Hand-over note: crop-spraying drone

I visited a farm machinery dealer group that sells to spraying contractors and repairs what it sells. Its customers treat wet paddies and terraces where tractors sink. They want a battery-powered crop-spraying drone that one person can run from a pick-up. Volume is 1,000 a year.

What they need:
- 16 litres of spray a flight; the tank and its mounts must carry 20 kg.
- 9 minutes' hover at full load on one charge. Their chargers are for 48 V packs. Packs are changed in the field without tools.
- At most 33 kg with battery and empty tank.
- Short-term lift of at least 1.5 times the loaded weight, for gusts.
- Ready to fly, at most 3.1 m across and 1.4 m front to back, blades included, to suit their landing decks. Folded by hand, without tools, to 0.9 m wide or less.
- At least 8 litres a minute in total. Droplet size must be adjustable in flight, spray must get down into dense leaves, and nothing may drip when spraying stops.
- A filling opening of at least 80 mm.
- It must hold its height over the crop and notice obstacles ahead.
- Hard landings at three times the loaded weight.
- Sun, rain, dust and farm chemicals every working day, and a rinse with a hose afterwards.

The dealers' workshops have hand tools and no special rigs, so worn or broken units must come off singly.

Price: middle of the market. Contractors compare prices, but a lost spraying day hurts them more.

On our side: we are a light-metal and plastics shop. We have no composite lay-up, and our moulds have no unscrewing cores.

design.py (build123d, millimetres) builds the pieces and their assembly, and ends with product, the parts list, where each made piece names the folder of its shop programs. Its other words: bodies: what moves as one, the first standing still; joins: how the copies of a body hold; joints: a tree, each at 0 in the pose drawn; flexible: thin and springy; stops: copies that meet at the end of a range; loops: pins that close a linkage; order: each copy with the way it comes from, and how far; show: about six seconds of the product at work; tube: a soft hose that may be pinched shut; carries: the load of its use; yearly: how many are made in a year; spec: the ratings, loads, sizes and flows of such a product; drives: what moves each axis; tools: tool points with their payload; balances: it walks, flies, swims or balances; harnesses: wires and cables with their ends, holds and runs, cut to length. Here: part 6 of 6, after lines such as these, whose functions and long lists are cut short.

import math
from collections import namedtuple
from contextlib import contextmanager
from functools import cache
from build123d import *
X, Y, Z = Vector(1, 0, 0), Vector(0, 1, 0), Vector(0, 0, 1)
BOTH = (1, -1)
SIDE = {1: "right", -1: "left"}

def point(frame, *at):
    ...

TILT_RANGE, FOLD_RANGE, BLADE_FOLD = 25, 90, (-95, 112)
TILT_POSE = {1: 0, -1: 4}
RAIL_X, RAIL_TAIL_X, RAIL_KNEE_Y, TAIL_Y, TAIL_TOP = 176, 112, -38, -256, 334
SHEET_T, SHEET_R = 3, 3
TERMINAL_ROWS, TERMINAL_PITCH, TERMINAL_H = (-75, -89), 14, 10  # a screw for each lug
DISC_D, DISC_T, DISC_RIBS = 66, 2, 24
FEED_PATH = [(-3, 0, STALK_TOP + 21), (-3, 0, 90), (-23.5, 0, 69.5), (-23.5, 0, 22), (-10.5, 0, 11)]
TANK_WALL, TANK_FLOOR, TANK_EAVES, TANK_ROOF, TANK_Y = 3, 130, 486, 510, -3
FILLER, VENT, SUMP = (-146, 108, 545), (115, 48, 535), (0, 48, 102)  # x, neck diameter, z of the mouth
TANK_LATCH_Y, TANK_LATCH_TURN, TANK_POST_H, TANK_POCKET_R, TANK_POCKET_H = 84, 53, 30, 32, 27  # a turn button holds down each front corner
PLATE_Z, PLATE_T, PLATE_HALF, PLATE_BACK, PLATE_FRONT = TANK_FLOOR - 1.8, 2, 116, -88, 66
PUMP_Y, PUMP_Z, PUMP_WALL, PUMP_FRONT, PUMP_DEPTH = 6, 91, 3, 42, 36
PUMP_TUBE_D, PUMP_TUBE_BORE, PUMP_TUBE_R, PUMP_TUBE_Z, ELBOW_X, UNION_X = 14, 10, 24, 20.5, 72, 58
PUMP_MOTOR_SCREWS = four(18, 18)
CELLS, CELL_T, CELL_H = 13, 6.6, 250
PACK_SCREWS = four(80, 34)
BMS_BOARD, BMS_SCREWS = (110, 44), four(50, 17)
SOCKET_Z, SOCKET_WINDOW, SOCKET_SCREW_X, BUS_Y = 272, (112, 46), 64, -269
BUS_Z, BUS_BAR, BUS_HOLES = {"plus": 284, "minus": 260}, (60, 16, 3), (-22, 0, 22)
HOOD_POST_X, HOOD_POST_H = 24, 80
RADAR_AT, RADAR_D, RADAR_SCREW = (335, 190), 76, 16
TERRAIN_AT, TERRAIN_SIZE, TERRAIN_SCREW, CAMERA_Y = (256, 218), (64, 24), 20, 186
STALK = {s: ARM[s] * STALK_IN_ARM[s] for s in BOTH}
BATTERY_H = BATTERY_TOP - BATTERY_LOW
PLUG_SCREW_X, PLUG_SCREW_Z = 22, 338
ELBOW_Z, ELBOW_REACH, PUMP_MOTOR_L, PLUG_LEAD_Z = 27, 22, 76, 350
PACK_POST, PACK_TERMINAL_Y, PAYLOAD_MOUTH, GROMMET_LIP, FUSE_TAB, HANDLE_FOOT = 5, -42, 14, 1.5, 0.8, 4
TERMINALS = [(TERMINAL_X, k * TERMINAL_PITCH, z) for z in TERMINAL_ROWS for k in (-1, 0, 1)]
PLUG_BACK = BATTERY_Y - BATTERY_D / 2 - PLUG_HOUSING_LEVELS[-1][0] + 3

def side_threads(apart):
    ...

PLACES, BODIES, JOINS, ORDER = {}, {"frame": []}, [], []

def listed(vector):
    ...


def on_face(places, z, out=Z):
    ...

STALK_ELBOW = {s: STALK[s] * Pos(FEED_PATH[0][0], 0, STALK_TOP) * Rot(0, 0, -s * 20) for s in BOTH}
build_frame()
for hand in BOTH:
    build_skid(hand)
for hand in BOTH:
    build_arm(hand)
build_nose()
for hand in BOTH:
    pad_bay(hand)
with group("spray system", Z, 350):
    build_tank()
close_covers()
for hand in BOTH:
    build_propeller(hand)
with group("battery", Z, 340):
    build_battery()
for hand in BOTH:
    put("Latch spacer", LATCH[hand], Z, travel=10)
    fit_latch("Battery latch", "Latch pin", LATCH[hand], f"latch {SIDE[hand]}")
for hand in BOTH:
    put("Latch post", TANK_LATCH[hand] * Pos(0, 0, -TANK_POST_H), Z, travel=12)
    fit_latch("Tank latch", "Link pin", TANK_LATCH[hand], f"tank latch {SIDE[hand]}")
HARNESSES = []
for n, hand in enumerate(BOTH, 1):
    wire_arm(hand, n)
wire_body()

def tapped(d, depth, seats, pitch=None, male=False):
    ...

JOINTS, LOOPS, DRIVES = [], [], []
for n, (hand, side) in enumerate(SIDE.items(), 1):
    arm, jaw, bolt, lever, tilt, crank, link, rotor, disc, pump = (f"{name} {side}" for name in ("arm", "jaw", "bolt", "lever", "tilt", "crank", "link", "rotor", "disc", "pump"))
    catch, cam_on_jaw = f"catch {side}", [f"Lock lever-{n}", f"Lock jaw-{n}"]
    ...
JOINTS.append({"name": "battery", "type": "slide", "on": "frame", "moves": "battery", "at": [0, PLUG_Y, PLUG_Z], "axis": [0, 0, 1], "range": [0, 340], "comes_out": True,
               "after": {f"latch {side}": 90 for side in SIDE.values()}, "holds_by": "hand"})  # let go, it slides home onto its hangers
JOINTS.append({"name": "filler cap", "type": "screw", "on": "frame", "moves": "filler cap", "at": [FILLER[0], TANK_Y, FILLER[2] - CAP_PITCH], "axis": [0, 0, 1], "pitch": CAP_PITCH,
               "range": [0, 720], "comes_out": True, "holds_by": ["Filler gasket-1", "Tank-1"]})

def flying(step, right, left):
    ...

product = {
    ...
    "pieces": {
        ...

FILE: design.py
        "Retaining ring": {"bought": "internal circlip DIN 472 35 x 1.5", "finish": "blackened steel", "material": "spring steel", "grams": 3, "flexible": True},
        "Shaft circlip": {"bought": "external circlip DIN 471 17 x 1", "finish": "blackened steel", "material": "spring steel", "grams": 1, "flexible": True},
        "Stator": {"bought": "frameless brushless outrunner motor 125 x 20, 36 slots 42 poles, 48 V, 4 kW without end, 7 kW for 10 s, windings potted with air ways between the coils, magnets epoxy-coated", "finish": "copper", "material": "electrical steel M270-35A", "grams": 910},
        "Magnet ring": {"bought": "frameless brushless outrunner motor 125 x 20, 36 slots 42 poles, 48 V, 4 kW without end, 7 kW for 10 s, windings potted with air ways between the coils, magnets epoxy-coated", "finish": "steel", "material": "steel", "grams": 310},
        "Servo case": {"bought": "sealed brushless servo actuator 48 V 60 W, 200:1 steel gears, absolute encoder, CAN, 8 N m rated, 18 N m peak", "finish": "#1c1d20 paint", "material": "aluminium", "grams": 400},
        "Servo output": {"bought": "sealed brushless servo actuator 48 V 60 W, 200:1 steel gears, absolute encoder, CAN, 8 N m rated, 18 N m peak", "finish": "stainless steel", "material": "stainless steel 303", "grams": 35},
        "Terminal block": {"bought": "three-way barrier terminal block, 14 pitch, two M6 screws a way, 100 A, 170 A for 10 s", "finish": "#232528 plastic", "material": "PA6-GF30 V0", "grams": 55, "threads": tapped(6, TERMINAL_H - 0.5, [(at, -X) for at in TERMINALS])},
        "Motor lug": {"bought": "tinned copper tube lug 10 mm2, M6", "finish": "aluminium", "material": "copper", "grams": 5},
        "Phase lug": {"bought": "tinned copper tube lug 10 mm2, M6, 90 degrees", "finish": "aluminium", "material": "copper", "grams": 5},
        "Bus lug": {"bought": "tinned copper tube lug 10 mm2, M5", "finish": "aluminium", "material": "copper", "grams": 5},
        "Thermal pad": {"bought": "soft silicone thermal gap pad 4 mm, 12 W/mK", "finish": "grey rubber", "material": "silicone", "grams": 18},
        "Hub pad": {"bought": "soft self-adhesive silicone-free thermal gap pad 7.5 mm, 3 W/mK", "finish": "grey rubber", "material": "rubber", "grams": 42},
        "Atomizer motor": {"bought": "potted brushless atomizer motor 24 V 60 W with driver, 16000 rpm", "finish": "#8a8c90 paint", "material": "aluminium", "grams": 130},
        "Atomizer shaft": {"bought": "potted brushless atomizer motor 24 V 60 W with driver, 16000 rpm", "finish": "stainless steel", "material": "stainless steel 316", "grams": 12, "threads": tapped(3, 8, [((0, 0, DISC_T), Z)])},
        "Stalk elbow": {"bought": "push-in reducing elbow 10 to 8", "finish": "#232528 plastic", "material": "acetal (POM)", "grams": 10},
        "Stalk grommet": {"bought": "two-hole sealing grommet 16", "finish": "black rubber", "material": "rubber EPDM", "grams": 2},
        "Barrel plug": {"bought": "tube end plug 22", "finish": "#232528 plastic", "material": "LDPE", "grams": 2},
        "Skid plug": {"bought": "tube end plug 21", "finish": "#232528 plastic", "material": "LDPE", "grams": 2},
        "Pump motor": {"bought": "brushless planetary gear motor 42 mm, 24 V 60 W with driver, 600 rpm", "finish": "#1c1d20 paint", "material": "aluminium", "grams": 330, "threads": tapped(4, 6, on_face(PUMP_MOTOR_SCREWS, -PLATE_T, -Z))},
        "Pump shaft": {"bought": "brushless planetary gear motor 42 mm, 24 V 60 W with driver, 600 rpm", "finish": "stainless steel", "material": "stainless steel 303", "grams": 20},
        "Pump tube": {"bought": "peristaltic pump tube 14 x 10", "finish": "#d8c9a0 rubber", "material": "rubber FKM", "grams": 14, "tube": PUMP_TUBE_D},
        "Pump elbow": {"bought": "barbed push-in elbow 10", "finish": "#232528 plastic", "material": "acetal (POM)", "grams": 9},
        "Pump union": {"bought": "barbed push-in union 10", "finish": "#232528 plastic", "material": "acetal (POM)", "grams": 6},
        "Strainer": {"bought": "tank outlet M20 with strainer and 15 mm push-in socket", "finish": "#8a8c90 plastic", "material": "PP", "grams": 22, "threads": tapped(20, 12, [((0, 0, 0), Z)], 1.5, True)},
        "Outlet tee": {"bought": "push-in stem elbow 15 with a tee for two 10 mm hoses", "finish": "#8a8c90 plastic", "material": "PP", "grams": 23},
        "Breather": {"bought": "tank breather valve M20 for a 4 mm hose", "finish": "#232528 plastic", "material": "PP", "grams": 5, "threads": tapped(20, 12, [((0, 0, 0), -Z)], 1.5, True)},
        "Filler gasket": {"bought": "closed-cell foam gasket 109.6 x 94 x 3", "finish": "black rubber", "material": "foam FKM", "grams": 3},
        "Port gasket": {"bought": "flat gasket 49.6 x 34 x 2.4", "finish": "black rubber", "material": "rubber FKM", "grams": 2},
        "Level sensor": {"bought": "float level sensor 3.3 V with push-in sealing bung", "finish": "#232528 plastic", "material": "PP", "grams": 50},
        "Cell pack": {"bought": "lithium polymer cell module 13S 48 V 20 Ah 15C (25C for 10 s) in its frame, with slow 250 A fuse, shunt, thermistor and a solid-state switch with precharge and short-circuit trip", "finish": "#9a9ca0 plastic", "grams": 5850, "threads": [*tapped(4, 12, on_face(PACK_SCREWS, 0) + on_face(PACK_SCREWS, BATTERY_H, -Z)), *tapped(3, 6, on_face(BMS_SCREWS, CELL_H + PACK_POST, -Z))]},
        "Battery plug": {"bought": "shrouded battery plug 60 V, 200 A, 400 A for 10 s, with floating sprung contacts for 18 x 6 blades, and data pins", "finish": "#232528 plastic", "material": "PBT-GF30 V0", "grams": 110, "threads": tapped(4, 9, [((i * PLUG_SCREW_X, PLUG_BACK, PLUG_SCREW_Z), Y) for i in BOTH])},
        "Battery socket": {"bought": "blade battery socket 60 V, 200 A, 400 A for 10 s, with data pins and a last-mating interlock pin", "finish": "#232528 plastic", "material": "PBT-GF30 V0", "grams": 210, "threads": [*tapped(4, 8, [((i * SOCKET_SCREW_X, TAIL_Y + SHEET_T, SOCKET_Z), Y) for i in BOTH]), *tapped(5, 11, [((x, BUS_Y, z), Y) for z in BUS_Z.values() for x in BUS_HOLES])]},
        "Front radar": {"bought": "scanning obstacle radar 24 V 6 W, CAN", "finish": "#25282c plastic", "material": "PC", "grams": 330, "threads": tapped(4, 9, side_threads(RADAR_SCREW))},
        "Terrain radar": {"bought": "terrain radar 24 V 2 W, CAN", "finish": "#232528 plastic", "material": "PC", "grams": 130, "threads": tapped(4, 9.5, side_threads(TERRAIN_SCREW))},
        "Camera": {"bought": "sealed mapping camera module 24 V 3 W, CAN, with its own memory and Wi-Fi link", "finish": "#232528 plastic", "material": "PC", "grams": 60, "threads": tapped(3, 6, on_face([(i * 13, 0) for i in BOTH], 0, -Z))},

        "RTK antenna": {"bought": "helical RTK antenna, M8 stud", "finish": "#232528 plastic", "material": "ASA", "grams": 55, "threads": tapped(8, 9, [((0, 0, 0), -Z)], male=True)},
        "Radio antenna": {"bought": "2.4 GHz rod antenna, M8 stud", "finish": "#232528 plastic", "material": "ASA", "grams": 30, "threads": tapped(8, 9, [((0, 0, 0), -Z)], male=True)},
        "Payload socket": {"bought": "M12 power panel socket, 4 poles, 12 A, M16 x 1.5 mounting, with leads", "finish": "stainless steel", "material": "brass C360", "grams": 22, "threads": tapped(16, 10, [((0, 0, 0), -Z)], 1.5, True)},
        "Socket nut": {"bought": "lock nut M16 x 1.5 for panel sockets", "finish": "stainless steel", "material": "brass C360", "grams": 3, "threads": tapped(16, 3, [((0, 0, 0), Z)], 1.5)},
        "Hose grommet": {"bought": "rubber grommet 18 x 13", "finish": "black rubber", "material": "rubber EPDM", "grams": 1},
        "Lead grommet": {"bought": "sealing grommet 14 x 6.3 for 3 mm sheet", "finish": "black rubber", "material": "rubber EPDM", "grams": 1},
        "Tail grommet": {"bought": "sealing grommet 7 x 3.3 for 3 mm sheet", "finish": "black rubber", "material": "rubber EPDM", "grams": 0.4},
        "Tray grommet": {"bought": "sealing grommet 7 x 3.3 for 2 mm sheet", "finish": "black rubber", "material": "rubber EPDM", "grams": 0.4},
        "Root grommet": {"bought": "rubber grommet 35 x 31", "finish": "black rubber", "material": "rubber EPDM", "grams": 3},
        "Blanking grommet": {"bought": "oblong blanking grommet 70 x 26", "finish": "black rubber", "material": "rubber EPDM", "grams": 8},
        "Window trim": {"bought": "rubber edge trim for 1.5 mm, 143 long", "finish": "black rubber", "material": "rubber EPDM", "grams": 2},
        "Notch trim": {"bought": "self-adhesive rubber edge trim for 4.5 mm, 55 long", "finish": "black rubber", "material": "rubber EPDM", "grams": 1},
        "Tie mount": {"bought": "self-adhesive cable tie mount 12.5 x 12.5", "finish": "#232528 plastic", "material": "PA6", "grams": 0.5},
        "Vent patch": {"bought": "self-adhesive waterproof vent membrane 12", "finish": "white plastic", "material": "PET", "grams": 0.1},
        "Feed fuse": {"bought": "sealed bolt-on fuse holder with lead and 15 A 58 V fuse", "finish": "#232528 plastic", "material": "PA6-GF30 V0", "grams": 12},
        "Battery handle": {"bought": "steel-cored strap handle, 160 centres, 25 kg", "finish": "#232528 plastic", "material": "PVC", "grams": 45},
        "Latch washer": {"bought": "rubber washer 13 x 6 x 1.2", "finish": "black rubber", "material": "rubber EPDM", "grams": 0.2},
        "Latch spacer": {"bought": "spacer 13 x 6.2 x 5", "finish": "#232528 plastic", "material": "acetal (POM)", "grams": 1},
        "Latch post": {"bought": "male-female spacer M5 x 30, 12 across", "finish": "#1c1d20 paint", "material": "stainless steel 303", "grams": 26, "threads": [*tapped(5, 9, [((0, 0, 0), -Z)], male=True), *tapped(5, 12, [((0, 0, TANK_POST_H), -Z)])]},
        "Wear pad": {"bought": "self-adhesive nylon glide pad 30 x 14 x 2.5", "finish": "#232528 plastic", "material": "PA6", "grams": 1},
        "Tank pad": {"bought": "self-adhesive firm EPDM foam pad 60 x 15 x 8", "finish": "black rubber", "material": "foam EPDM", "grams": 2},
        "Front tank pad": {"bought": "self-adhesive firm EPDM foam pad 60 x 15 x 6", "finish": "black rubber", "material": "foam EPDM", "grams": 1.5},
        "Hood post": {"bought": "male-female spacer M5 x 80", "finish": "#1c1d20 paint", "material": "aluminium", "grams": 17, "threads": [*tapped(5, 9, [((0, 0, 0), -Z)], male=True), *tapped(5, 12, [((0, 0, HOOD_POST_H), -Z)])]},
        "Hood washer": {"bought": "rubber washer 10 x 5 x 2", "finish": "black rubber", "material": "rubber EPDM", "grams": 1},
    },
    "bodies": BODIES,
    "joins": JOINS,
    "joints": JOINTS,
    "stops": [{"joint": f"fold {side}", "at": FOLD_RANGE, "between": [f"Root sleeve-{n}", f"Shoulder {side}-1"]} for n, side in enumerate(SIDE.values(), 1)],
    "loops": LOOPS,
    "drives": DRIVES,
    "tools": [{"on": "Tank-1", "at": [0, TANK_Y, 300], "payload_kg": 20}],
    "carries": [{"on": ["Tank-1"], "newtons": 200}],
    "balances": True,
    "harnesses": HARNESSES,
    "order": ORDER,
    "show": [flying(1, 22, 22), flying(2, -22, -22), flying(3, 18, -18), flying(4, *TILT_POSE.values())],
    "spec": {"grams": 28000, "volts": 48, "watts": 6400, "run_hours": 0.15,  # mass with battery and empty tank, an estimate; power in hover at 48 kg
             "flows": [{"of": "water", "bar": 0.05, "in": [FILLER[0], TANK_Y, TANK_ROOF], "out": [ELBOW_REACH - 2, PUMP_Y + ELBOW_X, PUMP_Z - PUMP_TUBE_R]},
                       *[{"of": "water", "bar": 1, "in": listed(point(STALK_ELBOW[s], 2 - ELBOW_REACH, 0, ELBOW_Z + 2)),
                          "out": listed(point(STALK[s], Vector(FEED_PATH[-1]) + (-1, 0, 1))), "bore": 5} for s in BOTH]],
             "loads": [{"on": f"Blade clamp-{n}", "newtons": 430, "way": [0, 0, 1]} for n in (1, 2)]},  # full thrust of a rotor
}
